Hand-over note: clip ring light for video calls

I visited a distributor of home-office equipment. Their customers take calls in dim rooms and have no desk space for a lamp stand. They want a small ring light that clips onto the top edge of a screen and runs from the computer. They expect to sell 100,000 a year.

What they need:
- It fits screens 6 to 30 mm thick without marking them, and one hand can put it on, with no more than 50 N at the fingertips.
- A 3 N push at the top of the ring, the touch of a sleeve or a hand, shifts neither the clip nor the aim. If someone forces the ring with 15 N while holding the clip in the other hand, nothing breaks.
- On an upright screen of any of those thicknesses the light can face straight ahead. It also tips down 45° and turns 90° to each side.
- The ring is at most 100 mm wide, with a clear opening of at least 40 mm for a camera to look through.
- It gives warm, neutral and daylight shades with adjustable brightness, and shows no separate points of light. Users change the settings without touching the lamp.
- It plugs into a USB-A port, 5 V and at most 0.9 A, with at least 1.5 m of cord.
- It weighs no more than 320 g without the cord, because light screen hinges sag.

Use is indoors, in dry rooms, several hours a day.

The factory cost should stay under 6 euros. Our maker presses and moulds desk accessories. Their moulds can have two slides at most, and the assembly line has no room for glue to cure.

---

**What a touch does to a lamp on a screen**

The ring has to stand clear above the screen, so a touch at its top has a long lever. With the ring's top 132.5 mm above the aiming joint, 3 N gives 0.40 N m there, and the abuse case of 15 N gives 2.0 N m. The first is a holding load on the joint and the clip. The second is a strength load only, since the clip is then held in the hand.

**Gripping with one hand**

A screw clamp would grip harder, but it needs one hand to hold it and another to turn it. I choose two levers on a rivet with a torsion spring, squeezed like a peg.

The spring is 2.5 mm wire, coiled to a mean diameter of 14 mm with 7.3 turns. Its rate is 206,000 × 2.5⁴ / (64 × 14 × 7.3) = 1,230 N mm per radian, or 21 N mm per degree, and nearer 20 with the legs' bending. It is wound 48° on an 8 mm screen and 93° with the jaws wide open. That is 1,860 N mm, or 1,210 MPa in wire that bears 1,330. The hand feels 38 N at the very tip of the handles and 44 N at 42 mm from the pivot. Holding 15 N on the screen would take about four times the spring, which no hand would open, so the clip is sized for the touch.

The jaws open to 37.8 mm at the soles. Rubber pads are stretched over the jaw plates, and each has a fin. The two fins cross in a V that rests on the screen's edge and sets the depth.

**Levers within the mass limit**

Each lever is about 5,500 mm² of steel sheet, or 52 g at 1.2 mm. Sheet of 2 mm would add about 35 g to each and take the lamp to some 355 g. I keep 1.2 mm and get the stiffness from folded sides 8 mm deep and a raised bead. The rear lever's ears nest inside the front one's, so one rivet passes through all four.

**Aiming and staying aimed**

A gooseneck would sway at every touch, so I use an 18 mm steel ball in a glass-filled nylon socket. The socket's mouth is 16.2 mm, so the ball cannot fall out.

The socket stands on a riser on the front lever, and its mounting screw occupies the axis behind the ball. The locking screw therefore comes in from the side. Pressed straight on the ball, its point would dent it, and the dent would pull the aim back. Instead it pushes a 45° wedge under a cupped seat, which presses the ball against the lip. At 0.4 N m the M5 thumbscrew gives about 0.4 / (0.2 × 0.005) = 400 N. I estimate that the ball then holds 1.1 N m.

The levers splay, so the front one leans forward by about 13° on a 6 mm screen. The neck must lean back by as much to level the ring. A slot in the socket's wall lets it go past square by a nominal 15°; its flare touches the slot's outer edge just over 14.5°.

Leaning back brings the stem close to the handle. With the socket straight on the lever, only about 10 mm would be left between them, too little for a thumb. The riser is a nylon block 17.5 mm high, which makes it about 27 mm; a thick thumb takes about 24 mm. With its longer screw it adds 10 g.

The neck is 4 mm thick. At 15 N it carries 15 × 123 = 1,845 N mm, or 294 MPa, against about 375 MPa at yield for drawn free-cutting steel. The ball should slip first.

**An even ring from a 0.9 A port**

The ring is 90 mm across with a 44 mm opening. That leaves room for a board 15 mm wide, 13.3 mm behind an opal polycarbonate cover. Twelve pairs of LEDs would stand 17 mm apart, more than their distance to the cover, and show as spots. Twenty pairs stand 10.2 mm apart, and one more pair lights the tab. Warm and cool LEDs sit side by side, and both together give neutral.

The cost aim decides how the 42 LEDs are fed: ballast resistors and two switched returns, with no constant-current driver. The resistors let the current rise with the voltage. At 20 mA each, the LEDs would take 0.84 A at 5.0 V, but with about 3 V across each LED, a port at 5.25 V would give 0.84 × 2.25 / 2 = 0.95 A, more than the port allows. I therefore put 120 Ω at each LED, which sets 2 / 120 = 16.7 mA, or 0.70 A in all, and costs about 17% of the light.

The board lies flat on the housing's floor, which sheds its heat. I estimate 50 to 58 °C at the board in a 25 °C room, and 55 to 65 °C when the port gives 5.25 V. The housing is PC-ABS, which softens later than plain ABS.

**Keys away from the lamp**

Keys on the ring would need a press close to the 3 N that the clip must hold. Four keys therefore sit in a controller in the cord, 94 × 27 × 13 mm, with a silicone keypad over switches.

**Shapes that suit the tools**

- The housing's stem has its stud hole and cord passage side by side along one axis, so one slide forms both.
- The cover's four hooks stand at 45°, so two slides free all the barbs. It has only 0.2 mm of play to the rim, too little for a gate's stub, so the gate is milled flush.
- The levers are drawn, trimmed and then pierced, so that forming cannot shift the holes.
- The stud is turned from bar, the seat is die-cast in zinc, and the wedge is sintered and oiled.
- Rivet, nut, threaded insert, lock washer, mounting and case screws, ties and leads are bought.

**Putting it together without glue**

1. Feed the lead up the stem and solder it to the LED board. Head the five heat stakes over the board, tie the lead and snap in the cover.
2. Pass the stud through the socket from behind. Stack wedge, nut and seat on the base plug, weld the plug to the socket by ultrasound and add the thumbscrew.
3. Set the riser on the front lever and screw the ball head down on it while the lever's inside is open. Stretch on the pads and the handle cover.
4. Hold levers and wound spring in a jig and set the rivet.
5. Lock the ball, heat the stud's knurled shank and press the lamp onto it.
6. Solder the leads into the controller, tie them inside its ends and close it with four screws.

**Check against the brief**

- Screens 6 to 30 mm: met, 37.8 mm opening. The soles lie flat only at 8 mm; on other thicknesses an edge bears.
- 50 N to open: met, 38 to 44 N over the last 7 mm of the handles. One hand can put it on even with the ring set to face ahead on a thin screen, where the stem leaves 10 + 17.5 mm, or about 27 mm, in front of the handle for a thumb of up to 24 mm. How easily thumbs find their way in is to be tested.
- No marks on the screen: to be tested; only rubber touches it.
- 3 N touch: to be tested. I estimate that the jaws give at 3.7 N on a 4 mm panel and later on thicker ones. The riser sets the lamp's weight further out, which takes about 0.1 N off that for a push from behind.
- 15 N held in the hand: the neck passes at 294 MPa. Lever, socket, riser and housing, estimated at 107, 32, 2 and 25 MPa, are to be tested, and so are the weld and the pressed shank.
- Facing ahead: met, just over 14.5° against 13° needed. Tipping 45° from there: met, as the slot is open to the socket's mouth, 90° forward of square. Turning 90° to each side: met. On a 6 mm screen the corner of the ring's tab swings back about 25 mm from the ball, whose centre the riser holds 42 mm out from the handle. Once turned to the side, the ring cannot tip as far, because the slot keeps the neck from swinging sideways. Whether both are needed at once is a question for the buyer.
- Ring width and opening: met, 90 and 44 mm.
- Shades and brightness: to be tested, as the firmware has not yet run on its controller. Settings without touching the lamp: met, by the keys in the cord.
- No points of light: to be tested. The tab will be dimmer, at 60 to 70% of the ring.
- 0.9 A: met at 5.0 V, with 0.70 A, but not yet shown at 5.25 V. There it is 0.70 × 2.25 / 2 = 0.79 A. If the LEDs drop only 2.8 V, it is 0.70 × 2.45 / 2 = 0.86 A, without the resistors' tolerance and the controller's own current; that is to be tested, and the 120 Ω raised if the total passes 0.9 A.
- Cord: met, ordered at 1.8 m overall. It is drawn short. The lamp's share is 0.9 m, so that the controller reaches the desk below a screen whose top stands up to 0.7 m above it.
- 320 g: met, 285 g.
- Two slides, no glue: met. The housing takes one slide, the cover two, and the socket one, for its screw hole; its slot widens toward the mouth and needs none.
- Several hours a day: not shown. The board's temperature is to be measured once it has levelled off, and the pressed shank tested at that heat.
- 6 euros: not costed. Parts and assembly have to be priced before release. Ballast resistors, pressed levers, and snapped or stretched joints serve it.

Three more weak spots stay open. The front pad reaches about 35 mm below the screen's edge and covers some picture on a thin bezel; the buyer has yet to say whether that will do. The cord leaves the stem without a grommet and bends there on a radius of about 5.5 mm, which is tight for a 3 mm cord; the stem's mouth must get a sleeve or a wider flare. Milling the cover's gate costs an extra operation, which the costing must include.

design.py (build123d, millimetres) builds the pieces and their assembly, and ends with product, the parts list, where each made piece names the folder of its shop programs.

FILE: design.py
"""Clip-on USB ring light: lamp head, ball head, spring clamp and cord controller."""
from math import cos, radians, sin, sqrt, tan

from build123d import *


DRAFT, ROOT_R = 1, 0.5
ON_BASE = (Align.CENTER, Align.CENTER, Align.MIN)

# Lamp head: the ring lies about Z, its back on Z = 0, its stem toward -Y
RING_D, HOLE_D, DEPTH, RIM = 90, 44, 18, 1.2
WALL, FLOOR = 1.8, 2.2
TAB_W, TAB_Y, TAB_R = 29, -50.5, 3
STEM_D, STEM_L, STEM_BLEND = 14, 20, 1
STEM_Y, STEM_Z = TAB_Y - STEM_L, DEPTH / 2
STUD_X, CORD_X, CORD_D = 2, -3.9, 3  # stud and cord leave the stem side by side
STUD_HOLE, STUD_WALL, CORD_LIP = 4.4, 1.9, 0.7  # the hole lies 0.5 under the crests of the stud's knurl
FACE, SKIRT_H, SKIRT_PLAY = 1.5, 3, 0.2  # diffuser's section
HOOK_R, HOOK_W, HOOK_T = 42.3, 5, 1.3  # snap hooks
BARB, BARB_H, CATCH_Z, CATCH_PLAY = 0.8, 2, 4.7, 0.2
HOOKS = PolarLocations(HOOK_R, 4, 45).local_locations
LEDGE_Z = DEPTH - SKIRT_H
LED_R, LED_PAIRS, BOARD_W, BOARD_T = 32.5, 20, 15, 1  # the LED board lies on the floor, which sheds its heat
TONGUE_W, TONGUE_Y = 11, -47.5  # its tongue carries one more pair, under the tab
STAKES = PolarLocations(LED_R + 4, 5, 93).local_locations
STAKE_D, STAKE_L, STAKE_HEAD, BOARD_HOLE = 2.5, 3.8, 4.5, 2.7  # heat stakes hold it down
WIRE_PITCH, SOLDER_ROOM = 4, 1  # solder pads, and the room under them
TIE_W, TIE_T, TIE_HEAD = 2.5, 1, 4.5  # a tie round the cord takes its pull to the wall
GUSSET_X, GUSSET_L, GUSSET_T = 7.2, 9.5, 1.2  # they brace the stem's root

# Ball head: the socket stands on Z = 0, its slot toward +Y
BALL_D, NECK_D, FLARE_D, COLLAR_D = 18, 4, 6, 8  # the locked ball slips before the neck bends
NECK_Z, FLARE_Z, COLLAR_Z = 10.8, 15.8, 17
POLE_Z = -8.7  # the flat where the ball is parted off
STUD_D, STUD_L, STUD_CHAMFER = 4.5, 13, 0.6  # as turned: a diamond knurl raises the shank to 4.9
SOCKET_D, SOCKET_L, SOCKET_EDGE = 26.5, 30, 2
BORE_D, PLAY = 18.6, 0.15  # at the base; a side, round what slides in it
MOUTH_D, MOUTH_CHAMFER, BALL_Z = 16.2, 1, 24.5
LIP_Z = BALL_Z + sqrt(BALL_D**2 - MOUTH_D**2) / 2
SLOT_W, SLOT_Z, SLOT_R, BACK_LEAN = 8, 18.3, 3, 15  # the neck leans back in the slot, to level the ring
PLUG_L, FLANGE_D, FLANGE_T, WELD = 7, 22, 2, 0.25  # the flange is a shear joint, moulded so much oversize
GATE_SINK = 0.7  # a flat on the flange keeps the gate's vestige, up to 0.5 proud, out of the weld
PIP_D, PIPS = 3.5, GridLocations(0, 16, 1, 2).local_locations  # they key the plug to the riser, and that to the lever
RISER_L, RISER_W, RISER_T, RISER_FLOOR = 17.5, 26, 12, 3  # it leaves room for a thumb between stem and handle
INSERT_AF, INSERT_WAIST = 11, (9.5, 2)  # moulded into the plug; waist: across, long
MOUNT_D, MOUNT_PITCH, MOUNT_L, WASHER_T = 6.35, 1.27, 25.4, 0.7  # 1/4-20 UNC tripod thread
NUT_W, NUT_T = 8, 2.7  # DIN 562 M5, in a groove of the bore
WEDGE_Y, WEDGE_H, WEDGE_TOP, WEDGE_NOSE = -4.5, 6.2, 1.5, 1  # as wide as the nut, with a ramp of 45 degrees
GUIDE_L, GUIDE_T, GUIDE_H = 13, 2, 5  # two walls on the plug guide wedge and seat
SEAT_D, SEAT_RIM_Z, SEAT_TOP, SEAT_DROP, RAMP_W = 18, 16.5, 20, 0.5, 3  # two ramps ride on the wedge
THUMB_D, THUMB_PITCH, THUMB_L, POINT_D = 5, 0.8, 15.5, 3.5
THUMB_Z = PLUG_L + PLAY + NUT_W / 2
THUMB_HEAD_D, THUMB_HEAD_L = 7, 4.5  # knurled
KNOB_D, KNOB_H, KNOB_Z, WING_L, WING_T, KNOB_TURN = 12.5, 10, 13.5, 19, 4.4, 100

# Clamp: a lever pivots about X, its handle toward +Y, its outer face toward +Z
SHEET, EDGE_R, WEB_Z, FLANGE = 1.2, 3.6, 18, 8
LEVER_W, TIP_W, TIP_Y, TAPER_Y = 27.5, 23, 49.5, 8
PLATE_W, SHOULDER_Y, SHOULDER_R, JAW_Y, JAW_R, NECK_R = 74.5, -25, 5, -52, 2, 11
NECK_FLANGE = 2.4  # the flange fades along the neck, and stays behind the rubber
NEST = SHEET + 0.4  # the rear lever's ears lie inside the front one's
EAR_R, MOUNT_Y = 8, 14
PIVOT_HOLE, MOUNT_HOLE, PIP_HOLE = 5.3, 6.8, 3.7
BEAD_H, BEAD_SLOPE, BEAD_W, BEAD_TIP_W, BEAD_Y, BEAD_TIP_Y = 1.2, 30, 18.5, 14.5, -22, 44
RIVET_D, RIVET_BORE, RIVET_HEAD, RIVET_TAIL = 5, 3.5, (9, 1.7), (8, 1.5)  # head and tail: across, high
WIRE_D, COIL_D, COIL_PITCH, COILS, PRELOAD = 2.5, 14, 2.52, 7, 48  # 20 N mm a degree: 29 N on a 15 mm panel
LEG_RISE, LEG_KINK, CRANK = 18, 13, 5  # the legs' tips lie in the beads
PAD_W, PAD_TOP, PAD_Y, SOLE_Y, PAD_WALL, STRETCH = 77.5, -26, -53.5, -38, 1.3, 0.4
TREAD_D, TREAD_PITCH, TREADS = 1.6, 3.1, 4  # grooves part the sole into ribs
STOP_Y, STOP_END, STOP_TIP, STOP_SLOPE = -24, -6.5, -3, 30  # the pads' stops cross in a V on the monitor's edge
STOP_T, STOP_GAP, STOP_FOOT = 5.5, 1, 16
WINDOW_W, WINDOW_FOOT_W, WINDOW_Y = 64, 56.5, -40.3
DIAMOND, DIAMOND_Y, RIB_W, RIB_H, RIB_L, RIB_YS = 3.2, -43.5, 0.5, 0.4, 61, (-48.4, -51)
LATTICE_COLUMNS, LATTICE_ROWS, BORDER_COLUMN = range(-22, 23), range(-4, 10), 20  # in half diamonds
COVER_Y, COVER_WALL = 22, 1.2
SPREAD, SHUT, OPENING = 24, -8.2, 45  # degrees between the levers; from there until the pads meet, and the handles
WRAP = 360 * COILS + 180 - SPREAD - 2 * LEG_RISE
COIL_L = COIL_PITCH * WRAP / 360
COIL_Y = (COIL_D - WIRE_D - RIVET_D) / 2  # the legs pull the coil up against the rivet
LEG_SEAT = WEB_Z + BEAD_H - SHEET + COIL_Y * sin(radians(SPREAD / 2))
LEG_L = (LEG_SEAT - (COIL_D + WIRE_D) / 2 * cos(radians(LEG_RISE))) / sin(radians(LEG_RISE))

# Cord controller, along X on Z = 0
CASE_L, CASE_W, CASE_H, CASE_R, CASE_WALL = 94, 27, 13, 8, 2
SEAM_Z, SEAM_GAP, LIP_T, LIP_H = CASE_H / 2, 0.2, 0.9, 1.2  # a lip aligns the shells, which close on the board
CORD_GRIP, CASE_GRIP_X = 2.4, 39
CONTROL_L, CONTROL_W, CONTROL_R, CONTROL_Z = 72, 21, 2, 5
POSTS = GridLocations(65, 11.6, 2, 2).local_locations
POST_D, RECESS_D, RECESS_H, BOSS_D, PILOT_D, TAPPING_D, TAPPING_L = 7.2, 4.6, 2.8, 4.8, 1.7, 2.2, 8
PEG_D, PEG_HOLE, PEGS = 1.9, 2, [(-10, 7.8), (22, -7.8)]  # they locate the board, one way round only
KEY_D, KEY_PITCH, KEY_GAP, WIRE_X = 6.5, 13, 0.4, 27.5
SWITCH_H = 2.5  # C&K PTS810
KEYS = GridLocations(KEY_PITCH, 0, 4, 1).local_locations
KEYPAD_L, KEYPAD_W, KEYPAD_H = 3 * KEY_PITCH + 12, 11.5, CASE_H - CASE_WALL - CONTROL_Z - BOARD_T
USB_BODY, USB_SHELL, USB_TAIL = (22, 16, 8), (12, 12, 4.5), 8  # USB-A plug

# In use: the clamp sits on a monitor, and controller and plug lie on the desk
PIVOT_Z = 150
MONITOR_W, MONITOR_T, MONITOR_X, MONITOR_DROP = 230, 8, 26, 21  # a plain panel
CASE_AT, USB_AT = (0, -112), (110, -92)  # the cord of 1.8 m is drawn short
CORD_HANG = [((-16.3, 0, 6), [-0.6, 0, -0.8]), ((-38, 0, -32), [-0.45, 0, -0.9]),  # from the ball: place, heading
             ((-48, 0, -73), [-0.16, 0, -1]), ((-58, -4, -118), [-0.3, -0.3, -1])]
SLACK_X, SLACK_R = -105, 20  # a bight of the lamp lead lies on the desk, and pays out as the clamp is lifted


def roots(part, z):
    """The edges where bosses, ribs or a bead rise from the face at that height."""
    floor = part.faces().filter_by(Plane.XY).filter_by_position(Axis.Z, z - 0.01, z + 0.01)
    return [edge for face in floor for wire in face.inner_wires() for edge in wire.edges()]


def symmetric(*side):
    """An outline mirrored about Y, from the (x, y, corner radius) of one side."""
    with BuildSketch() as outline:
        Polygon(*[(x, y) for x, y, _ in side], *[(-x, y) for x, y, _ in reversed(side)], align=None)
        for x, y, radius in side:
            if radius:
                fillet([outline.vertices().sort_by_distance((way * x, y, 0))[0] for way in (1, -1)], radius)
    return outline.sketch


def head_outline(inset=0):
    """The ring with its tab."""
    with BuildSketch() as outline:
        Circle(RING_D / 2 - inset)
        with Locations((0, TAB_Y / 2)):
            RectangleRounded(TAB_W - 2 * inset, -TAB_Y - 2 * inset, max(TAB_R - inset, 0.5))
        Circle(HOLE_D / 2 + inset, mode=Mode.SUBTRACT)
    return outline.sketch


def barbs(root, catch_z, way):
    """Four barbs with a square catch and a long lead-in: outward on the hooks (way 1), inward on the wall (-1)."""
    with BuildPart() as barb:
        with BuildSketch(Plane.XZ):
            Polygon(*[(root + way * x, catch_z - way * z) for x, z in
                      ((-0.5, 0), (-0.5, BARB_H), (0, BARB_H), (BARB, 0.5), (BARB, 0))], align=None)
        extrude(amount=HOOK_W / 2 - 0.2, both=True)
    return [place * barb.part for place in HOOKS]


def catch_windows():
    """An opening in the back under each catch; they also vent the head"""
    with BuildPart() as windows:
        with BuildSketch(), Locations(HOOKS):
            Rectangle(2 * BARB + 0.6, HOOK_W + 1)
        extrude(amount=CATCH_Z, taper=DRAFT)
    return windows.part


def stem_cores():
    """The stud's seat, and beside it the crescent passage for the cord."""
    foot = Plane((0, STEM_Y, STEM_Z), x_dir=(1, 0, 0), z_dir=(0, 1, 0))
    with BuildPart() as cores:
        with BuildSketch(foot) as passage:
            Circle(STEM_D / 2 - RIM)
            with Locations((STUD_X, 0)):
                Circle(STUD_HOLE / 2 + STUD_WALL, mode=Mode.SUBTRACT)
            fillet(passage.vertices(), 1)
            with Locations((STUD_X, 0)):
                Circle(STUD_HOLE / 2 - 0.2)
        extrude(amount=STEM_L + WALL + 0.5, taper=DRAFT / 2)
        with BuildSketch(foot), Locations((STUD_X, 0)):
            Circle(STUD_HOLE / 2)
        extrude(amount=STUD_L + 1)
    return cores.part


def make_housing(stake_head=STAKE_HEAD):
    """As moulded, the stakes' heads are no wider than their shanks."""
    front, floor = Plane.XY.offset(DEPTH), Plane.XY.offset(FLOOR)
    with BuildPart() as housing:
        with BuildSketch(front):
            add(head_outline())
        extrude(amount=-DEPTH)
        draft(housing.faces().filter_by(Plane.XY, reverse=True), front, -DRAFT)
        fillet(housing.edges().group_by(Axis.Z)[0], 0.6)
        with BuildSketch(Plane.XZ.offset(-STEM_Y)), Locations((0, STEM_Z)):
            Circle(STEM_D / 2)
        with BuildSketch(Plane.XZ.offset(-TAB_Y - 1)), Locations((0, STEM_Z)):
            Circle(STEM_D / 2 + STEM_L * tan(radians(DRAFT)))
        loft()
        fillet(housing.edges(Select.NEW), STEM_BLEND)
        fillet(housing.edges().sort_by(Axis.Y)[0], 0.3)
        with BuildPart(mode=Mode.SUBTRACT) as trough:
            with BuildSketch(front):
                add(head_outline(WALL))
            extrude(amount=FLOOR - DEPTH)
            draft(trough.faces().filter_by(Plane.XY, reverse=True), front, -DRAFT)
            fillet(trough.faces().sort_by(Axis.Z)[0].outer_wire().edges(), ROOT_R)
        with BuildSketch(front):  # rebate for the diffuser
            add(head_outline(RIM))
        extrude(amount=-SKIRT_H, mode=Mode.SUBTRACT)
        add(barbs(BARB + 0.1, CATCH_Z, -1))
        add(catch_windows(), mode=Mode.SUBTRACT)
        add(stem_cores(), mode=Mode.SUBTRACT)
        fillet(housing.faces().sort_by(Axis.Y)[0].inner_wires().sort_by(SortBy.LENGTH)[-1].edges(), CORD_LIP)
        with BuildSketch(floor), Locations((0, -LED_R)):  # pocket under the solder joints
            SlotCenterToCenter(2 * WIRE_PITCH, 3, 90)
        extrude(amount=-SOLDER_ROOM, taper=15, mode=Mode.SUBTRACT)
        with Locations(floor), Locations(STAKES):
            Cylinder(STAKE_D / 2, BOARD_T, align=ON_BASE)
            with Locations((0, 0, BOARD_T)):
                Cylinder(stake_head / 2, STAKE_L * (STAKE_D / stake_head) ** 2, align=ON_BASE)
        with BuildPart():  # gussets
            with BuildSketch(Plane.XY.offset(RIM)), Locations((0, TAB_Y)), GridLocations(2 * GUSSET_X, 0, 2, 1):
                Rectangle(GUSSET_T, 3 * GUSSET_L)
            extrude(amount=LEDGE_Z, taper=DRAFT / 2)
            with BuildSketch(Plane.YZ), Locations((TAB_Y + RIM, 0)):
                Polygon((0, RIM), (GUSSET_L, RIM), (0, LEDGE_Z), align=None)
            extrude(amount=TAB_W, both=True, mode=Mode.INTERSECT)
    return housing.part


def make_diffuser():
    with BuildPart() as diffuser:
        with BuildSketch(Plane.XY.offset(LEDGE_Z)):
            add(head_outline(RIM + SKIRT_PLAY))
        extrude(amount=SKIRT_H)
        with BuildSketch(Plane.XY.offset(LEDGE_Z)):
            add(head_outline(RIM + SKIRT_PLAY + FACE))
        extrude(amount=SKIRT_H - FACE, mode=Mode.SUBTRACT)
        fillet(diffuser.edges().filter_by(Plane.XY).group_by(Axis.Z)[1], ROOT_R)
        with BuildSketch(Plane.XY.offset(DEPTH - FACE)), Locations(HOOKS), Locations((0.1 - HOOK_T / 2, 0)):
            Rectangle(HOOK_T, HOOK_W)
        extrude(amount=CATCH_Z - CATCH_PLAY - BARB_H - DEPTH + FACE, taper=DRAFT / 2)
        add(barbs(0, CATCH_Z - CATCH_PLAY, 1))
    return diffuser.part


def make_led_board():
    with BuildPart() as board:
        with BuildSketch() as outline:
            Circle(LED_R + BOARD_W / 2)
            Rectangle(TONGUE_W, -TONGUE_Y, align=(Align.CENTER, Align.MAX))
            fillet(outline.vertices().filter_by_position(Axis.Y, TAB_Y, -LED_R), 1)
            Circle(LED_R - BOARD_W / 2, mode=Mode.SUBTRACT)
            with Locations(STAKES):
                Circle(BOARD_HOLE / 2, mode=Mode.SUBTRACT)
        extrude(amount=BOARD_T)
    return board.part


def make_ball_stud():
    with BuildPart() as stud:
        Sphere(BALL_D / 2)
        split(bisect_by=Plane.XY.offset(POLE_Z))
        with BuildSketch(Plane.XZ):
            Polygon((0, 0), (NECK_D / 2, 0), (NECK_D / 2, NECK_Z), (FLARE_D / 2, FLARE_Z), (COLLAR_D / 2, FLARE_Z),
                    (COLLAR_D / 2, COLLAR_Z), (0, COLLAR_Z), align=None)
        revolve()
        fillet(stud.edges(Select.NEW), ROOT_R)
        with Locations((0, 0, COLLAR_Z)):
            Cylinder(STUD_D / 2, STUD_L, align=ON_BASE)
        chamfer(stud.edges().sort_by(Axis.Z)[-1], STUD_CHAMFER)
    return stud.part


def bore_outline(inset=0):
    """The socket's bore with the nut's groove, which also keys the plug."""
    with BuildSketch() as outline:
        Circle(BORE_D / 2 - inset)
        RectangleRounded(NUT_W + 2 * (PLAY - inset), BORE_D / 2 + PLAY - inset, 0.3, align=(Align.CENTER, Align.MAX))
    return outline.sketch


def socket_bore():
    """From the base to the lip, which has the ball's curve."""
    with BuildPart() as bore:
        with BuildSketch():
            Circle(BORE_D / 2)
        extrude(amount=BALL_Z + 1, taper=DRAFT / 2)
        with Locations((0, 0, BALL_Z)):
            Sphere(BALL_D / 2)
        split(bisect_by=Plane.XY.offset(LIP_Z), keep=Keep.BOTTOM)
    return bore.part


def make_socket():
    with BuildPart() as socket:
        with BuildSketch():
            Circle(SOCKET_D / 2)
        extrude(amount=SOCKET_L, taper=DRAFT / 2)
        fillet(socket.edges().sort_by(Axis.Z)[-1], SOCKET_EDGE)
        with Locations((0, 0, SOCKET_L)):
            CounterSinkHole(MOUTH_D / 2, MOUTH_D / 2 + MOUTH_CHAMFER, counter_sink_angle=90)
        add(socket_bore(), mode=Mode.SUBTRACT)
        with BuildSketch():
            add(bore_outline())
        extrude(amount=THUMB_Z + NUT_W / 2 + PLAY, taper=DRAFT / 2, mode=Mode.SUBTRACT)
        Cylinder(FLANGE_D / 2, FLANGE_T, align=ON_BASE, mode=Mode.SUBTRACT)
        with BuildSketch(Plane.XZ):
            add(symmetric((SLOT_W / 2 - 0.2, SLOT_Z, SLOT_R), (SLOT_W / 2, SOCKET_L, 0)))
        extrude(amount=-SOCKET_D, mode=Mode.SUBTRACT)
        with BuildSketch(Plane.XZ), Locations((0, THUMB_Z)):
            Circle(THUMB_D / 2 + PLAY)
        extrude(amount=SOCKET_D, mode=Mode.SUBTRACT)
    return socket.part


def make_seat():
    """A cup on two flat ramps, whose backs bear on the bore."""
    rim, under_z = Plane.XY.offset(SEAT_RIM_Z), PLUG_L + WEDGE_H + SEAT_DROP
    with BuildPart() as seat:
        with BuildSketch(rim):
            with Locations(((NUT_W - RAMP_W) / 2, 0)):
                Rectangle(RAMP_W, SEAT_D)
            Circle(SEAT_D / 2, mode=Mode.INTERSECT)
        extrude(amount=PLUG_L + WEDGE_NOSE - SEAT_RIM_Z)
        draft(seat.faces().filter_by(Plane.XY, reverse=True), rim, -DRAFT)
        split(bisect_by=Plane((0, WEDGE_Y + WEDGE_TOP, PLUG_L + WEDGE_H), z_dir=(0, 1, 1)))
        mirror(about=Plane.YZ)
        with BuildSketch(Plane.XZ):
            Polygon((0, under_z), (SEAT_D / 4, under_z), (SEAT_D / 2 - 1.5, SEAT_RIM_Z), (SEAT_D / 2, SEAT_RIM_Z),
                    (SEAT_D / 2 - 0.1, SEAT_TOP), (0, SEAT_TOP), align=None)
        revolve()
        with Locations((0, 0, BALL_Z)):
            Sphere(BALL_D / 2, mode=Mode.SUBTRACT)
    return seat.part


def make_wedge():
    """The thumbscrew's flat point pushes on its back."""
    length = WEDGE_TOP + WEDGE_H - WEDGE_NOSE
    with BuildPart() as wedge:
        with BuildSketch(Plane.YZ) as side:
            Polygon((0, 0), (length, 0), (length, WEDGE_NOSE), (WEDGE_TOP, WEDGE_H), (0, WEDGE_H), align=None)
            fillet(side.vertices(), 0.3)
        extrude(amount=NUT_W / 2, both=True)
    return wedge.part


def make_insert():
    across, length = INSERT_WAIST
    with BuildPart() as insert:
        with BuildSketch():
            RegularPolygon(INSERT_AF / 2, 6, major_radius=False)
        extrude(amount=PLUG_L)
        with Locations((0, 0, PLUG_L / 2)):
            Cylinder(INSERT_AF, length, mode=Mode.SUBTRACT)
            Cylinder(across / 2, length)
        Hole(MOUNT_D / 2)
    return insert.part


def make_base_plug(oversize=0):
    """As welded; the weld melts the flange's oversize."""
    with BuildPart() as plug:
        with BuildSketch():
            add(bore_outline(PLAY / 2))
        extrude(amount=PLUG_L, taper=DRAFT / 2)
        Cylinder((FLANGE_D + oversize) / 2, FLANGE_T, align=ON_BASE)
        chamfer(plug.edges().filter_by(GeomType.CIRCLE).group_by(SortBy.RADIUS)[-1].sort_by(Axis.Z)[-1], 0.5)
        split(bisect_by=Plane.YZ.offset(FLANGE_D / 2 - GATE_SINK), keep=Keep.BOTTOM)  # the gate's flat
        with BuildSketch(Plane.XY.offset(PLUG_L)), GridLocations(NUT_W + 2 * PLAY + GUIDE_T, 0, 2, 1):
            SlotOverall(GUIDE_L, GUIDE_T, 90)
        extrude(amount=GUIDE_H, taper=DRAFT)
        with BuildSketch(), Locations(PIPS):
            Circle(PIP_D / 2)
        extrude(amount=-SHEET)
        chamfer(plug.edges().group_by(Axis.Z)[0], 0.2)
        add(make_insert(), mode=Mode.SUBTRACT)
        Hole(MOUNT_D / 2)
    return plug.part


def make_riser():
    """It stands on the lever's bead and carries the socket; deep holes for the plug's pips keep its walls even."""
    with BuildPart() as riser:
        with BuildSketch():
            SlotOverall(RISER_W, RISER_T, 90)
        extrude(amount=RISER_L, taper=DRAFT / 2)
        with BuildSketch():
            Circle(MOUNT_HOLE / 2)
        extrude(amount=RISER_L + 1, taper=DRAFT / 2, mode=Mode.SUBTRACT)
        with BuildSketch(Plane.XY.offset(RISER_L)), Locations(PIPS):
            Circle(PIP_HOLE / 2)
        extrude(amount=RISER_FLOOR - RISER_L, taper=DRAFT / 2, mode=Mode.SUBTRACT)
        with BuildSketch(), Locations(PIPS):
            Circle(PIP_D / 2)
        extrude(amount=-SHEET)
        chamfer(riser.edges().group_by(Axis.Z)[0], 0.2)
    return riser.part


def make_thumbscrew():
    with BuildPart() as screw:
        Cylinder(THUMB_D / 2, THUMB_L, align=ON_BASE)
        chamfer(screw.edges().sort_by(Axis.Z)[0], (THUMB_D - POINT_D) / 2)
        with Locations((0, 0, THUMB_L)):
            Cylinder(THUMB_HEAD_D / 2, THUMB_HEAD_L, align=ON_BASE)
    return screw.part

def make_knob():
    with BuildPart() as knob:
        with BuildSketch(Plane.XY.offset(KNOB_Z)) as plan:
            Circle(KNOB_D / 2)
            SlotOverall(WING_L, WING_T)
            fillet(plan.vertices().filter_by_position(Axis.X, -KNOB_D / 2, KNOB_D / 2), 1.5)
        extrude(amount=KNOB_H, taper=DRAFT)
        fillet(knob.edges().group_by(Axis.Z)[-1], 0.6)
        add(make_thumbscrew(), mode=Mode.SUBTRACT)
    return knob.part


def channel_plan(inset):
    """The line along which a lever's sides fold down: round the handle, and out along the shoulders."""
    far_x, far_y = PLATE_W / 2 + 8, JAW_Y - 8
    with BuildSketch() as plan:
        add(symmetric((far_x, far_y, 0), (far_x, SHOULDER_Y + 5, 0), (LEVER_W / 2, SHOULDER_Y - 3.5, NECK_R),
                      (LEVER_W / 2, TAPER_Y, 100), (TIP_W / 2, TIP_Y, TIP_W / 2)))
        if inset:
            offset(amount=-inset)
    return plan.sketch


def lever_form(nest, under):
    """The solid below a lever's outer face, or below a face that lies so far under it."""
    top = Plane.XY.offset(WEB_Z - under)
    with BuildPart() as form:
        with BuildSketch(top), Locations((0, nest)):
            add(channel_plan(nest + under))
        extrude(amount=under - 2 * WEB_Z)
        fillet(form.edges().group_by(Axis.Z)[-1], EDGE_R - under)
        with BuildSketch(top):  # stiffening bead
            add(symmetric((BEAD_W / 2, BEAD_Y, BEAD_W / 2 - 0.8), (BEAD_TIP_W / 2, BEAD_TIP_Y, BEAD_TIP_W / 2 - 0.3)))
            offset(amount=-nest - under * tan(radians(BEAD_SLOPE / 2)))
        extrude(amount=BEAD_H, taper=90 - BEAD_SLOPE)
        fillet(roots(form, WEB_Z - under), 1.5 + under)
        fillet(form.edges().group_by(Axis.Z)[-1], 3 - under)
    return form.part

def make_lever(nest):
    rim_z, neck_z, neck_x = WEB_Z - FLANGE, WEB_Z - NECK_FLANGE, LEVER_W / 2 + 1
    with BuildPart() as lever:
        add(lever_form(nest, 0))
        add(lever_form(nest, SHEET), mode=Mode.SUBTRACT)
        with BuildSketch(Plane.YZ) as side:  # flanges and ears
            Polygon((JAW_Y, neck_z), (SHOULDER_Y + 1, neck_z), (-EAR_R - 2, rim_z + 1), (-EAR_R + 1, -EAR_R),
                    (EAR_R - 3.5, -EAR_R), (EAR_R + 7, rim_z), (TIP_Y + 1, rim_z), (TIP_Y + 1, WEB_Z + 5),
                    (JAW_Y, WEB_Z + 5), align=None)
            fillet(side.vertices().filter_by_position(Axis.X, SHOULDER_Y, TIP_Y).filter_by(lambda v: v.Y > 0), 4)
            fillet(side.vertices().group_by(Axis.Y)[0], EAR_R - 0.5)
        extrude(amount=PLATE_W, both=True, mode=Mode.INTERSECT)
        with BuildSketch():  # jaw plate
            add(symmetric((PLATE_W / 2, JAW_Y, JAW_R), (PLATE_W / 2, SHOULDER_Y, SHOULDER_R),
                          (neck_x, SHOULDER_Y, NECK_R), (neck_x, TIP_Y + 1, 0)))
        extrude(amount=2 * WEB_Z, both=True, mode=Mode.INTERSECT)
        with Locations(Plane.YZ):
            Hole(PIVOT_HOLE / 2)
    return lever.part


def make_front_lever():
    with BuildPart() as lever:
        add(make_lever(0))
        with Locations((0, MOUNT_Y)):
            Hole(MOUNT_HOLE / 2)
            with Locations(PIPS):
                Hole(PIP_HOLE / 2)
    return lever.part


def make_rear_lever():
    return make_lever(NEST)


def make_spring():
    """A close coil about Z; its legs are cranked inward, so that their tips lie in the levers' beads."""
    coil = Helix(COIL_PITCH, COIL_L, COIL_D / 2, center=(0, 0, -COIL_L / 2))
    with BuildPart() as spring:
        with BuildLine() as path:
            add([coil.trim(k / 16, (k + 1) / 16) for k in range(16)])
            for end, way in ((0, -1), (1, 1)):
                tangent = way * (coil % end)
                out = Vector(tangent.X, tangent.Y).normalized()
                leg = out * cos(radians(LEG_KINK)) - Vector(0, 0, way * sin(radians(LEG_KINK)))
                knee = coil @ end + out * CRANK
                Bezier(coil @ end, coil @ end + tangent, knee, knee + 2 * leg)
                tail = Line(knee + 2 * leg, knee + leg * (LEG_L - CRANK) / cos(radians(LEG_KINK)))
        with BuildSketch(Plane(tail @ 1, z_dir=leg)):
            Circle(WIRE_D / 2)
        sweep(path=path.wire())
    return spring.part


def make_jaw_pad():
    face_z, back_z = WEB_Z + PAD_WALL, WEB_Z - SHEET - PAD_WALL
    sole_z = lambda y: (MONITOR_T / 2 - y * sin(radians(SPREAD / 2))) / cos(radians(SPREAD / 2))
    treads = [SOLE_Y - k * TREAD_PITCH for k in range(1, TREADS + 1)]
    cells = [(i * DIAMOND / 2, DIAMOND_Y + j * DIAMOND / 2) for i in LATTICE_COLUMNS for j in LATTICE_ROWS
             if (i + j) % 2 and (j in (-1, 0) or abs(i) > BORDER_COLUMN or abs(i) == BORDER_COLUMN and 0 < j < 4)]
    with BuildPart() as pad:
        with BuildSketch(Plane.YZ):  # the sole lies flat on the monitor
            Polygon((PAD_Y, sole_z(PAD_Y)), (SOLE_Y, sole_z(SOLE_Y)), (SOLE_Y + 6, back_z), (PAD_TOP, back_z),
                    (PAD_TOP, face_z), (PAD_Y, face_z), align=None)
        extrude(amount=PAD_W / 2, both=True)
        fillet(pad.edges().filter_by(Axis.Z).group_by(Axis.Y)[0], 3)
        with BuildSketch(Plane.YZ), Locations([(y, sole_z(y)) for y in treads]):
            Circle(TREAD_D / 2)
        extrude(amount=PAD_W, both=True, mode=Mode.SUBTRACT)
        with BuildSketch(Plane.XY.offset(WEB_Z)):  # the pocket hooks over the plate's shoulders
            add(symmetric((PLATE_W / 2 - STRETCH, JAW_Y, JAW_R), (PLATE_W / 2 - STRETCH, SHOULDER_Y, SHOULDER_R)))
        extrude(amount=-SHEET, mode=Mode.SUBTRACT)
        with BuildSketch(Plane.XY.offset(back_z)), Locations((0, SHOULDER_Y)):  # room for the flange
            RectangleRounded(PLATE_W - 6, 2 * EDGE_R + 1, 2)
        extrude(amount=PAD_WALL, mode=Mode.SUBTRACT)
        with BuildSketch(Plane.XY.offset(back_z)):  # the stop's foot lies in the lever's neck
            add(symmetric((STOP_FOOT / 2, SOLE_Y, 0), (STOP_FOOT / 2, STOP_END, 1.5)))
        extrude(amount=PAD_WALL)
        with BuildSketch(Plane.YZ.offset(STOP_GAP / 2)) as stop:  # off centre, so that it passes the other pad's
            Polygon((STOP_Y, back_z), (STOP_Y + (back_z - STOP_TIP) * tan(radians(STOP_SLOPE)), STOP_TIP),
                    (STOP_END, STOP_TIP), (STOP_END, back_z), align=None)
            fillet(stop.vertices().group_by(Axis.Y)[0], 1)
        extrude(amount=STOP_T)
        with BuildSketch(Plane.XY.offset(WEB_Z)):  # window
            add(symmetric((WINDOW_FOOT_W / 2, WINDOW_Y, 3.5), (WINDOW_W / 2, PAD_TOP, 0)))
        extrude(amount=PAD_WALL, mode=Mode.SUBTRACT)
        fillet(pad.edges().group_by(Axis.Z)[-1], 0.5)
        with BuildSketch(Plane.XY.offset(face_z)):  # raised lattice and ribs
            with Locations(cells):
                Rectangle(DIAMOND / sqrt(2) + RIB_W, DIAMOND / sqrt(2) + RIB_W, 45)
                Rectangle(DIAMOND / sqrt(2) - RIB_W, DIAMOND / sqrt(2) - RIB_W, 45, mode=Mode.SUBTRACT)
            with Locations([(0, y) for y in RIB_YS]):
                Rectangle(RIB_L, RIB_W)
        extrude(amount=RIB_H)
    return pad.part


def make_handle_cover():
    with BuildPart() as cover:
        with BuildSketch(Plane.XY.offset(WEB_Z - FLANGE - COVER_WALL)), Locations((0, NEST)):
            add(channel_plan(NEST - COVER_WALL))
        extrude(amount=FLANGE + BEAD_H + 2 * COVER_WALL)
        fillet(cover.edges().group_by(Axis.Z)[-1], EDGE_R + BEAD_H + COVER_WALL)
        fillet(cover.edges().group_by(Axis.Z)[0], COVER_WALL)
        with BuildPart(mode=Mode.SUBTRACT):
            add(lever_form(NEST, STRETCH))
            split(bisect_by=Plane.XY.offset(WEB_Z - FLANGE))
        split(bisect_by=Plane.ZX.offset(COVER_Y))
    return cover.part


def case_outline(inset):
    return RectangleRounded(CASE_L - 2 * inset, CASE_W - 2 * inset, CASE_R - inset, mode=Mode.PRIVATE)


def case_shell(lip):
    """A controller shell, open toward +Z, with a lip or its rebate, and a cord hole and a gripping rib at each end."""
    rim_z = SEAM_Z - SEAM_GAP / 2
    rim = Plane.XY.offset(rim_z)
    with BuildPart() as shell:
        for inset, mode in ((0, Mode.ADD), (CASE_WALL, Mode.SUBTRACT)):
            with BuildPart(mode=mode) as tub:
                with BuildSketch(rim):
                    add(case_outline(inset))
                extrude(amount=inset - rim_z)
                draft(tub.faces().filter_by(Plane.XY, reverse=True), rim, -2 * DRAFT)
                fillet(tub.edges().group_by(Axis.Z)[0], 2.8 - inset)
        with BuildSketch(rim):
            add(case_outline(CASE_WALL - LIP_T - (0 if lip else 0.1)))
            if lip:
                add(case_outline(CASE_WALL), mode=Mode.SUBTRACT)
        extrude(amount=LIP_H if lip else -LIP_H, mode=Mode.ADD if lip else Mode.SUBTRACT)
        with BuildSketch(Plane.YZ), Locations((0, SEAM_Z + LIP_H)):
            SlotCenterToCenter(2 * LIP_H, CORD_D + 0.2, 90)
        extrude(amount=CASE_L, both=True, mode=Mode.SUBTRACT)
        with BuildSketch(Plane.XY.offset(CASE_WALL)), GridLocations(2 * CASE_GRIP_X, 0, 2, 1):
            SlotOverall(8, 1.1, 90)
        extrude(amount=SEAM_Z - CASE_WALL - CORD_GRIP / 2, taper=DRAFT)
    return shell.part


def make_lower_shell():
    """The board lies on four posts, in which the screws' heads are sunk, and on two ribs under the keys."""
    with BuildPart() as shell:
        add(case_shell(lip=True))
        with BuildSketch(Plane.XY.offset(CASE_WALL)):
            with Locations(POSTS):
                Circle(POST_D / 2)
            with GridLocations(2 * KEY_PITCH, 0, 2, 1):
                SlotOverall(KEYPAD_W, 1.2, 90)
        extrude(amount=CONTROL_Z - CASE_WALL, taper=DRAFT)
        fillet(roots(shell, CASE_WALL), ROOT_R)
        with Locations(-Plane.XY), Locations(POSTS):
            CounterBoreHole(BOARD_HOLE / 2, RECESS_D / 2, RECESS_H)
    return shell.part


def make_upper_shell():
    """Two pegs enter the board, and the screws draw four bosses down onto it."""
    with BuildPart() as shell:
        add(case_shell(lip=False))
        with BuildSketch(Plane.XY.offset(CASE_WALL)), Locations(POSTS):
            Circle(BOSS_D / 2)
        extrude(amount=KEYPAD_H, taper=DRAFT)
        with BuildSketch(Plane.XY.offset(CASE_WALL)), Locations([(x, -y) for x, y in PEGS]):
            Circle(PEG_D / 2)
        extrude(amount=KEYPAD_H + 2 * BOARD_T, taper=DRAFT / 2)
        fillet(shell.edges().group_by(Axis.Z)[-1], 0.6)
        fillet(roots(shell, CASE_WALL), ROOT_R)
        with Locations((0, 0, CASE_WALL + KEYPAD_H)), Locations(POSTS):
            CounterSinkHole(PILOT_D / 2, TAPPING_D / 2, KEYPAD_H + 0.5)
        with Locations(KEYS):
            Hole(KEY_D / 2 + 0.35)
    return shell.part


def make_control_board():
    with BuildPart() as board:
        with BuildSketch():
            RectangleRounded(CONTROL_L, CONTROL_W, CONTROL_R)
            with Locations(POSTS):
                Circle(BOARD_HOLE / 2, mode=Mode.SUBTRACT)
            with Locations(PEGS):
                Circle(PEG_HOLE / 2, mode=Mode.SUBTRACT)
        extrude(amount=BOARD_T)
    return board.part


def make_keypad():
    """A rim stands on the board; a thin web carries the keys, each with a nub over its switch."""
    with BuildPart() as keypad:
        with BuildSketch(Plane.XY.offset(-KEYPAD_H)):
            RectangleRounded(KEYPAD_L, KEYPAD_W, 2)
        extrude(amount=KEYPAD_H)
        with BuildSketch(Plane.XY.offset(-KEYPAD_H)):
            RectangleRounded(KEYPAD_L - 2, KEYPAD_W - 2, 1)
        extrude(amount=KEYPAD_H - 0.6, mode=Mode.SUBTRACT)
        with BuildSketch(), Locations(KEYS):
            Circle(KEY_D / 2)
        extrude(amount=CASE_WALL + 1.3, taper=2 * DRAFT)
        fillet(keypad.edges().group_by(Axis.Z)[-1], 0.8)
        with BuildSketch(), Locations(KEYS):
            Circle(1.5)
        extrude(amount=SWITCH_H + KEY_GAP - KEYPAD_H)
    return keypad.part


def make_rivet():
    with BuildPart() as rivet:
        Cylinder(RIVET_D / 2, LEVER_W)
        for side, (across, high) in ((-1, RIVET_HEAD), (1, RIVET_TAIL)):
            with Locations((0, 0, side * (LEVER_W + high) / 2)):
                Cylinder(across / 2, high)
        with Locations(rivet.faces().sort_by(Axis.Z)[-1]):
            Hole(RIVET_BORE / 2, 4)
        fillet(rivet.edges().group_by(Axis.Z)[0] + rivet.edges().group_by(Axis.Z)[-1], 1)
    return rivet.part


def round_head_screw(d, length, head_d, head_h, drive):
    with BuildPart() as screw:
        Cylinder(head_d / 2, head_h, align=ON_BASE)
        fillet(screw.edges().sort_by(Axis.Z)[-1], head_h / 2)
        with Locations((0, 0, -length / 2)):
            Cylinder(d / 2, length)
        with BuildSketch(Plane.XY.offset(head_h)):
            add(drive)
        extrude(amount=-0.6 * head_h, mode=Mode.SUBTRACT)
    return screw.part


def make_mounting_screw():
    return round_head_screw(MOUNT_D, MOUNT_L, 11.1, 3.35, RegularPolygon(2, 6, major_radius=False))


def make_case_screw():
    return round_head_screw(TAPPING_D, TAPPING_L, 4.2, 1.8, [Rectangle(TAPPING_D, 0.45, turn) for turn in (0, 90)])


def make_lock_washer():
    with BuildPart() as washer:
        Cylinder(11 / 2, WASHER_T, align=(Align.CENTER, Align.CENTER, Align.MAX))
        Hole(6.4 / 2)
    return washer.part


def make_square_nut():
    with BuildPart() as nut:
        Box(NUT_W, NUT_W, NUT_T, align=ON_BASE)
        Hole(THUMB_D / 2)
    return nut.part


def make_cable_tie():
    with BuildPart() as tie:
        Cylinder(CORD_D / 2 + TIE_T, TIE_W)
        with Locations((0, -CORD_D / 2)):
            Box(TIE_HEAD, 3.5, TIE_HEAD, align=(Align.CENTER, Align.MAX, Align.CENTER))
        Hole(CORD_D / 2 - 0.1)
    return tie.part


def make_usb_plug():
    with BuildPart() as plug:
        Box(*USB_BODY, align=(Align.MAX, Align.CENTER, Align.CENTER))
        fillet(plug.edges().filter_by(Axis.X), 2.5)
        with BuildSketch(Plane.ZY.offset(USB_BODY[0])):
            Circle(CORD_D)
        extrude(amount=USB_TAIL, taper=5)
    return plug.part


def make_usb_shell():
    length, width, height = USB_SHELL
    with BuildPart() as shell:
        with BuildSketch(Plane.YZ):
            RectangleRounded(width, height, 0.6)
        extrude(amount=length)
        with BuildSketch(Plane.YZ.offset(length)), Locations((0, height / 4 - 0.15)):
            Rectangle(width - 0.8, height / 2 - 0.3)
        extrude(amount=-9, mode=Mode.SUBTRACT)
    return shell.part


def make_monitor():
    height = (PIVOT_Z - MONITOR_T / 2 * sin(radians(SPREAD / 2))) / cos(radians(SPREAD / 2)) - MONITOR_DROP
    with BuildPart() as monitor:
        Box(MONITOR_W, height, MONITOR_T, align=(Align.CENTER, Align.MAX, Align.CENTER))
        fillet(monitor.edges().filter_by(Axis.Z).group_by(Axis.Y)[-1], 15)
    return monitor.part


if __name__ == "__main__":
    front = Location((0, 0, PIVOT_Z), (90, 0, 0))
    middle = front * Rot(X=-SPREAD / 2)
    rear = front * Rot(X=-SPREAD) * Rot(Y=180)
    coil = middle * Pos(0, COIL_Y) * Rot(Y=90) * Rot(Z=180 + SPREAD / 2 + LEG_RISE)
    foot = front * Pos(0, MOUNT_Y, WEB_Z + BEAD_H)
    base = foot * Pos(0, 0, RISER_L)
    ball = base * Pos(0, 0, BALL_Z) * Rot(X=-90)
    thumb = base * Pos(0, WEDGE_Y, THUMB_Z) * Rot(X=90) * Rot(Z=KNOB_TURN)
    head = base * Pos(-STUD_X, COLLAR_Z - STEM_Y, BALL_Z - STEM_Z)
    case = Location(CASE_AT)
    keypad = case * Pos(0, 0, CASE_H - CASE_WALL)
    usb = Location((*USB_AT, USB_BODY[2] / 2))
    tie_x, tie_y = (CASE_L - TIE_HEAD) / 2 - CASE_WALL - 0.1, TAB_Y + WALL + TIE_HEAD / 2 + 0.25
    ties = [head * Pos(CORD_X, tie_y, STEM_Z) * Rot(X=90),
            *[case * Pos(x, 0, SEAM_Z) * Rot(Y=90) for x in (-tie_x, tie_x)]]
    pad, spring, tie, case_screw = make_jaw_pad(), make_spring(), make_cable_tie(), make_case_screw()

    assembly = Compound(children=[
        front * make_front_lever(),  # Front lever-1
        rear * make_rear_lever(),  # Rear lever-1
        *[place * pad for place in (front, rear)],  # Jaw pad
        rear * make_handle_cover(),  # Handle cover-1
        coil * spring,  # Torsion spring-1
        front * Rot(Y=90) * make_rivet(),  # Pivot rivet-1
        foot * make_riser(),  # Riser-1
        base * make_socket(),  # Socket-1
        base * make_seat(),  # Pressure seat-1
        base * Pos(0, WEDGE_Y, PLUG_L) * make_wedge(),  # Wedge-1
        base * Pos(0, -BORE_D / 2, THUMB_Z) * Rot(X=-90) * make_square_nut(),  # Square nut-1
        base * make_base_plug(),  # Base plug-1
        base * make_insert(),  # Insert-1
        foot * Pos(0, 0, -SHEET) * make_lock_washer(),  # Lock washer-1
        foot * Pos(0, 0, -SHEET - WASHER_T) * Rot(X=180) * make_mounting_screw(),  # Mounting screw-1
        thumb * make_thumbscrew(),  # Thumbscrew-1
        thumb * make_knob(),  # Knob-1
        ball * make_ball_stud(),  # Ball stud-1
        head * make_housing(),  # Housing-1
        head * make_diffuser(),  # Diffuser-1
        head * Pos(0, 0, FLOOR) * make_led_board(),  # LED board-1
        case * make_lower_shell(),  # Lower shell-1
        case * Pos(0, 0, CASE_H) * Rot(X=180) * make_upper_shell(),  # Upper shell-1
        case * Pos(0, 0, CONTROL_Z) * make_control_board(),  # Control board-1
        keypad * make_keypad(),  # Keypad-1
        *[case * Pos(0, 0, RECESS_H) * place * Rot(X=180) * case_screw for place in POSTS],  # Case screw
        *[place * tie for place in ties],  # Cable tie
        usb * make_usb_plug(),  # USB plug-1
        usb * make_usb_shell(),  # USB plug shell-1
        middle * Pos(MONITOR_X, -MONITOR_DROP) * make_monitor(),  # Monitor-1
    ])

    def at(place, *point):
        return list((place * Pos(*point)).position)

    def way(place, *direction):
        return list((place * Pos(*direction)).position - place.position)

    def thread(male, d, pitch, end):
        return [{"male": male, "d": d, "pitch": pitch, "from": [0, 0, 0], "to": [0, 0, end]}]

    UP, DOWN, FORE, AFT, RIGHT, LEFT = [0, 0, 1], [0, 0, -1], [0, -1, 0], [0, 1, 0], [1, 0, 0], [-1, 0, 0]
    tips = [list(face.center()) for face in (coil * spring).faces().filter_by(GeomType.PLANE).sort_by(Axis.Y)]
    wedge_travel, ring_top = BORE_D / 2 - NUT_T + WEDGE_Y, at(head, 0, RING_D / 2, STEM_Z)
    lamp_end = ["lamp", at(head, CORD_X, tie_y + TIE_HEAD, STEM_Z)]
    case_ends = [["desk", at(case, side * (CASE_GRIP_X - 1), 0, SEAM_Z)] for side in (-1, 1)]
    bight = case * Pos(SLACK_X, SLACK_R, CORD_D / 2)
    cables = [
        {"d": CORD_D, "finish": "black rubber", "through": [
            [*lamp_end, DOWN], ["lamp", at(head, CORD_X, STEM_Y + 1, STEM_Z), DOWN],
            *[["clamp", at(ball, *place), heading] for place, heading in CORD_HANG],
            *[["desk", at(bight * Rot(Z=turn), 0, SLACK_R, 0), heading]
              for turn, heading in ((0, LEFT), (90, FORE), (180, RIGHT))],
            ["desk", at(case, -CASE_L / 2 - 5, 0, SEAM_Z), RIGHT], [*case_ends[0], RIGHT]]},
        {"d": CORD_D, "finish": "black rubber", "through": [
            [*case_ends[1], RIGHT], ["desk", at(case, CASE_L / 2 + 5, 0, SEAM_Z), RIGHT],
            ["desk", at(usb, -USB_BODY[0] - USB_TAIL, 0, 0), RIGHT]]}]
    for k, colour in ((-1, "white"), (0, "red"), (1, "black")):  # cool return, plus, warm return
        cables += [
            {"d": 1, "finish": f"{colour} plastic", "through": [
                [*lamp_end, UP], ["lamp", at(head, 0, k * WIRE_PITCH - LED_R, FLOOR + BOARD_T), AFT]]},
            {"d": 1, "finish": f"{colour} plastic", "through": [
                [*case_ends[0], RIGHT], ["desk", at(case, -WIRE_X, k * WIRE_PITCH, CONTROL_Z + BOARD_T), DOWN]]}]
    for k, colour in ((0.5, "red"), (-0.5, "black")):  # 5 V, ground
        cables += [{"d": 1, "finish": f"{colour} plastic", "through": [
            [*case_ends[1], LEFT], ["desk", at(case, WIRE_X, k * WIRE_PITCH, CONTROL_Z + BOARD_T), DOWN]]}]

    made = {"Front lever": ("steel DC01", "black paint"), "Rear lever": ("steel DC01", "black paint"),
            "Jaw pad": ("rubber EPDM", "black rubber"), "Handle cover": ("rubber EPDM", "black rubber"),
            "Torsion spring": ("spring steel", "blackened steel"), "Socket": ("PA6-GF30", "black plastic"),
            "Pressure seat": ("zinc", "zinc"), "Wedge": ("sintered steel", "steel"),
            "Base plug": ("PA6-GF30", "black plastic"), "Riser": ("PA6-GF30", "black plastic"),
            "Thumbscrew": ("cold-heading steel C10C", "nickel"), "Knob": ("ABS", "black plastic"),
            "Ball stud": ("free-cutting steel 11SMnPb30", "chrome"), "Housing": ("PC-ABS", "black plastic"),
            "Diffuser": ("PC", "opal white plastic"), "LED board": ("FR4", "white plastic"),
            "Lower shell": ("ABS", "black plastic"), "Upper shell": ("ABS", "black plastic"),
            "Control board": ("FR4", "green plastic"), "Keypad": ("silicone", "dark grey rubber")}
    pieces = {name: {"folder": name.lower().replace(" ", "_"), "material": material, "finish": finish}
              for name, (material, finish) in made.items()}
    pieces["Housing"]["set"] = True
    pieces["Thumbscrew"]["threads"] = thread(True, THUMB_D, THUMB_PITCH, KNOB_Z)

    product = {
        "name": "Clip-on ring light",
        "yearly": 100000,

        "pieces": {
            **pieces,
            "Pivot rivet": {"bought": "semi-tubular rivet 5 x 33", "material": "steel", "finish": "blackened steel",
                            "set": True},
            "Lock washer": {"bought": "toothed lock washer DIN 6797 6.4",  # drawn without its teeth
                            "material": "steel", "finish": "zinc steel"},
            "Mounting screw": {"bought": "button head screw 1/4-20 UNC x 1", "material": "steel", "finish": "zinc steel",
                               "threads": thread(True, MOUNT_D, MOUNT_PITCH, -MOUNT_L)},
            "Insert": {"bought": "hexagon mould-in insert 1/4-20 UNC x 7", "material": "brass", "finish": "brass",
                       "threads": thread(False, MOUNT_D, MOUNT_PITCH, PLUG_L)},
            "Square nut": {"bought": "square nut DIN 562 M5", "material": "steel", "finish": "zinc steel",
                           "threads": thread(False, THUMB_D, THUMB_PITCH, NUT_T)},
            "Case screw": {"bought": f"TAPPING {TAPPING_D}x{TAPPING_L}"},
            "Cable tie": {"bought": "cable tie 2.5 x 100, cut flush", "material": "PA6", "finish": "white plastic"},
            "USB plug": {"bought": "USB-A plug 5 V 2 A, moulded on its lead", "material": "PVC",
                         "finish": "black plastic", "grams": 5},
            "USB plug shell": {"bought": "USB-A plug 5 V 2 A, moulded on its lead", "material": "steel",
                               "finish": "nickel", "grams": 2},
            "Monitor": {"bought": "monitor", "prop": True, "material": "glass", "finish": "#0e0d10 plastic"}},
        "bodies": {
            "desk": ["Monitor-1"],  # controller and plug lie loose on their cord
            "clamp": ["Front lever-1", "Jaw pad-1", "Torsion spring-1", "Pivot rivet-1", "Socket-1", "Square nut-1",
                      "Base plug-1", "Insert-1", "Riser-1", "Lock washer-1", "Mounting screw-1"],
            "rear jaw": ["Rear lever-1", "Jaw pad-2", "Handle cover-1"],
            "thumbscrew": ["Thumbscrew-1", "Knob-1"],
            "wedge": ["Wedge-1"],
            "seat": ["Pressure seat-1"],
            "lamp": ["Ball stud-1", "Housing-1", "Diffuser-1", "LED board-1", "Cable tie-1"]},
        "joins": [
            ["Jaw pad-1", "Front lever-1", "press"], ["Jaw pad-2", "Rear lever-1", "press"],
            ["Handle cover-1", "Rear lever-1", "press"],  # pads and cover are stretched on
            ["Ball stud-1", "Housing-1", "press"],  # pressed in hot, so that the plastic fills its knurl
            ["Housing-1", "LED board-1", "stake"],
            ["Base plug-1", "Insert-1", "overmould"], ["Base plug-1", "Socket-1", "weld"],  # ultrasonic
            ["Pivot rivet-1", "Front lever-1", "stake"],  # its tail is rolled to a stop, which leaves the ears free
            ["Knob-1", "Thumbscrew-1", "overmould"], ["Diffuser-1", "Housing-1", "snap"]],
        "joints": [
            # The pads grip the monitor; the jaws open on it too, and are squeezed open to lift the clamp off
            {"name": "lift off", "type": "slide", "on": "desk", "moves": "clamp", "at": at(front, 0, 0, 0),
             "axis": way(middle, 0, 1, 0), "range": [0, 45], "loose": True},
            {"name": "squeeze", "type": "hinge", "on": "clamp", "moves": "rear jaw", "at": at(front, 0, 0, 0),
             "axis": RIGHT, "range": [SHUT, OPENING], "after": {"lift off": 45}},
            {"name": "slacken", "type": "screw", "on": "clamp", "moves": "thumbscrew", "at": at(thumb, 0, 0, 0),
             "axis": DOWN, "pitch": THUMB_PITCH, "range": [0, 9 * 360], "comes_out": True},
            {"name": "wedge back", "type": "slide", "on": "clamp", "moves": "wedge", "at": at(thumb, 0, 0, 0),
             "axis": DOWN, "range": [0, wedge_travel]},
            {"name": "seat back", "type": "slide", "on": "clamp", "moves": "seat", "at": at(base, 0, 0, SEAT_RIM_Z),
             "axis": AFT, "range": [0, SEAT_DROP]},
            # Out of the slot the neck swings 48 degrees to every side of the socket's axis
            {"name": "aim", "type": "ball", "on": "clamp", "moves": "lamp", "at": at(ball, 0, 0, 0), "axis": UP,
             "range": {"tilt": [-4, 4], "lean": [-138, BACK_LEAN], "turn": [-180, 180]}, "after": {"slacken": 180},
             "holds_by": ["Socket-1", "Ball stud-1"]}],
        "stops": [{"joint": "squeeze", "at": SHUT, "between": ["Jaw pad-2", "Jaw pad-1"]},
                  {"joint": "squeeze", "at": OPENING, "between": ["Handle cover-1", "Front lever-1"]},
                  {"joint": "slacken", "at": 0, "between": ["Thumbscrew-1", "Wedge-1"]},
                  {"joint": "wedge back", "at": 0, "between": ["Wedge-1", "Pressure seat-1"]},
                  {"joint": "wedge back", "at": wedge_travel, "between": ["Wedge-1", "Square nut-1"]},
                  {"joint": "seat back", "at": 0, "between": ["Pressure seat-1", "Ball stud-1"]},
                  {"joint": "seat back", "at": SEAT_DROP, "between": ["Pressure seat-1", "Wedge-1"]}],
        "followers": [{"joint": "wedge back", "between": ["Wedge-1", "Thumbscrew-1"], "toward": 1},
                      {"joint": "seat back", "between": ["Pressure seat-1", "Wedge-1"], "toward": 1}],
        # The keys go straight down on their web, through the gap and the switch's travel of 0.15
        "limbs": [{"name": name, "of": "Keypad-1", "at": at(keypad, x, -KEY_D / 2 - 1.5, 0), "axis": LEFT,
                   "range": [0, 8], "box": [[x - 4, -4, SWITCH_H - KEYPAD_H - 0.5], [x + 4, 4, 4]]}
                  for name, x in zip(("brighter", "shade", "dimmer", "power"), (key.position.X for key in KEYS))],
        "springs": [{"copy": "Torsion spring-1", "from": ["clamp", tips[0]], "to": ["rear jaw", tips[1]]}],
        "cables": cables,
        "order": [
            {"group": "lamp head", "steps": [
                {"put": ["Housing-1"]},
                {"put": ["LED board-1"], "from": FORE, "travel": 20},
                {"put": ["Cable tie-1"], "from": FORE, "travel": 20},  # tied on the cord, which draws it in
                {"put": ["Diffuser-1"], "from": FORE, "travel": 15}]},
            {"group": "wing screw", "steps": [
                {"put": ["Thumbscrew-1"]},
                {"put": ["Knob-1"], "from": DOWN, "travel": 15}]},  # moulded on
            {"group": "lock", "steps": [
                {"put": ["Insert-1"]},
                {"put": ["Base plug-1"], "from": FORE, "travel": 15},  # moulded on
                {"put": ["Wedge-1", "Square nut-1"], "from": FORE, "travel": 15},
                {"put": ["Pressure seat-1"], "from": FORE, "travel": 15}]},
            {"group": "ball head", "steps": [
                {"put": ["Socket-1"]},
                {"put": ["Ball stud-1"], "turn": {"at": at(ball, 0, 0, 0), "axis": RIGHT, "angle": 90},
                 "from": AFT, "travel": 60},
                {"put": ["@lock"], "from": AFT, "travel": 25},
                {"put": ["@wing screw"], "from": DOWN, "travel": 12}]},
            {"group": "rear half", "steps": [
                {"put": ["Rear lever-1"]},
                {"put": ["Jaw pad-2"], "from": way(rear, 0, -1, 0), "travel": 32},
                {"put": ["Handle cover-1"], "from": way(rear, 0, 1, 0), "travel": 25}]},
            {"put": ["Front lever-1"]},
            {"put": ["Riser-1"], "from": FORE, "travel": 20},
            {"put": ["@ball head"], "from": FORE, "travel": 20},
            {"put": ["Lock washer-1"], "from": AFT, "travel": 30},
            {"put": ["Mounting screw-1"], "from": AFT, "travel": 40},
            {"put": ["Jaw pad-1"], "from": DOWN, "travel": 32},
            {"put": ["Torsion spring-1"], "from": AFT, "travel": 40},
            {"put": ["@rear half"], "from": way(rear, 0, 0, 1), "travel": 40},
            {"put": ["Pivot rivet-1"], "from": LEFT, "travel": 35},
            {"put": ["@lamp head"], "from": UP, "travel": 25},  # onto the locked stud, its shank heated by induction
            {"group": "controller", "steps": [
                {"put": ["Upper shell-1"]},
                {"put": ["Keypad-1"], "from": DOWN, "travel": 15},
                {"put": ["Control board-1"], "from": DOWN, "travel": 15},
                {"put": ["Cable tie-2", "Cable tie-3"], "from": DOWN, "travel": 15},
                {"put": ["Lower shell-1"], "from": DOWN, "travel": 15},
                {"put": [f"Case screw-{n}" for n in (1, 2, 3, 4)], "from": DOWN, "travel": 15}]},
            {"put": ["@controller"], "from": UP, "travel": 20},
            {"put": ["USB plug-1", "USB plug shell-1"], "from": UP, "travel": 20},
            {"put": ["Monitor-1"], "from": way(middle, 0, -1, 0), "travel": 45}],  # the clamp is set on it
        "show": [{"move": {"squeeze": 30}, "seconds": 0.7}, {"move": {"squeeze": 0}, "seconds": 0.5},
                 {"move": {"slacken": 180}, "seconds": 0.7}, {"move": {"aim.lean": -40}, "seconds": 0.9},
                 {"move": {"aim.lean": -12, "aim.turn": 25}, "seconds": 1}, {"move": {"slacken": 0}, "seconds": 0.7},
                 {"move": {"power": 8}, "seconds": 0.3}, {"move": {"power": 0}, "light": True, "seconds": 1.2}],
        "stands": False,
        "mounted": ["Monitor-1"],  # it stands on a foot of its own
        "spec": {"volts": 5, "watts": 3.5, "grams": 285,  # mass without cord and monitor
                 "mates": [["Insert-1", "1/4-20"]],
                 "loads": [{"joint": "squeeze", "newtons": 200}, {"joint": "slacken", "newton_metres": 0.6},
                           # A touch, which the clamp holds on the monitor; it gives way at 4 N, and springs back
                           {"on": "Housing-1", "newtons": 3, "way": AFT, "at": ring_top},
                           # For strength only: the locked ring is forced, with the clamp held in the other hand
                           {"on": "Housing-1", "newtons": 15, "way": AFT, "at": ring_top}]}}
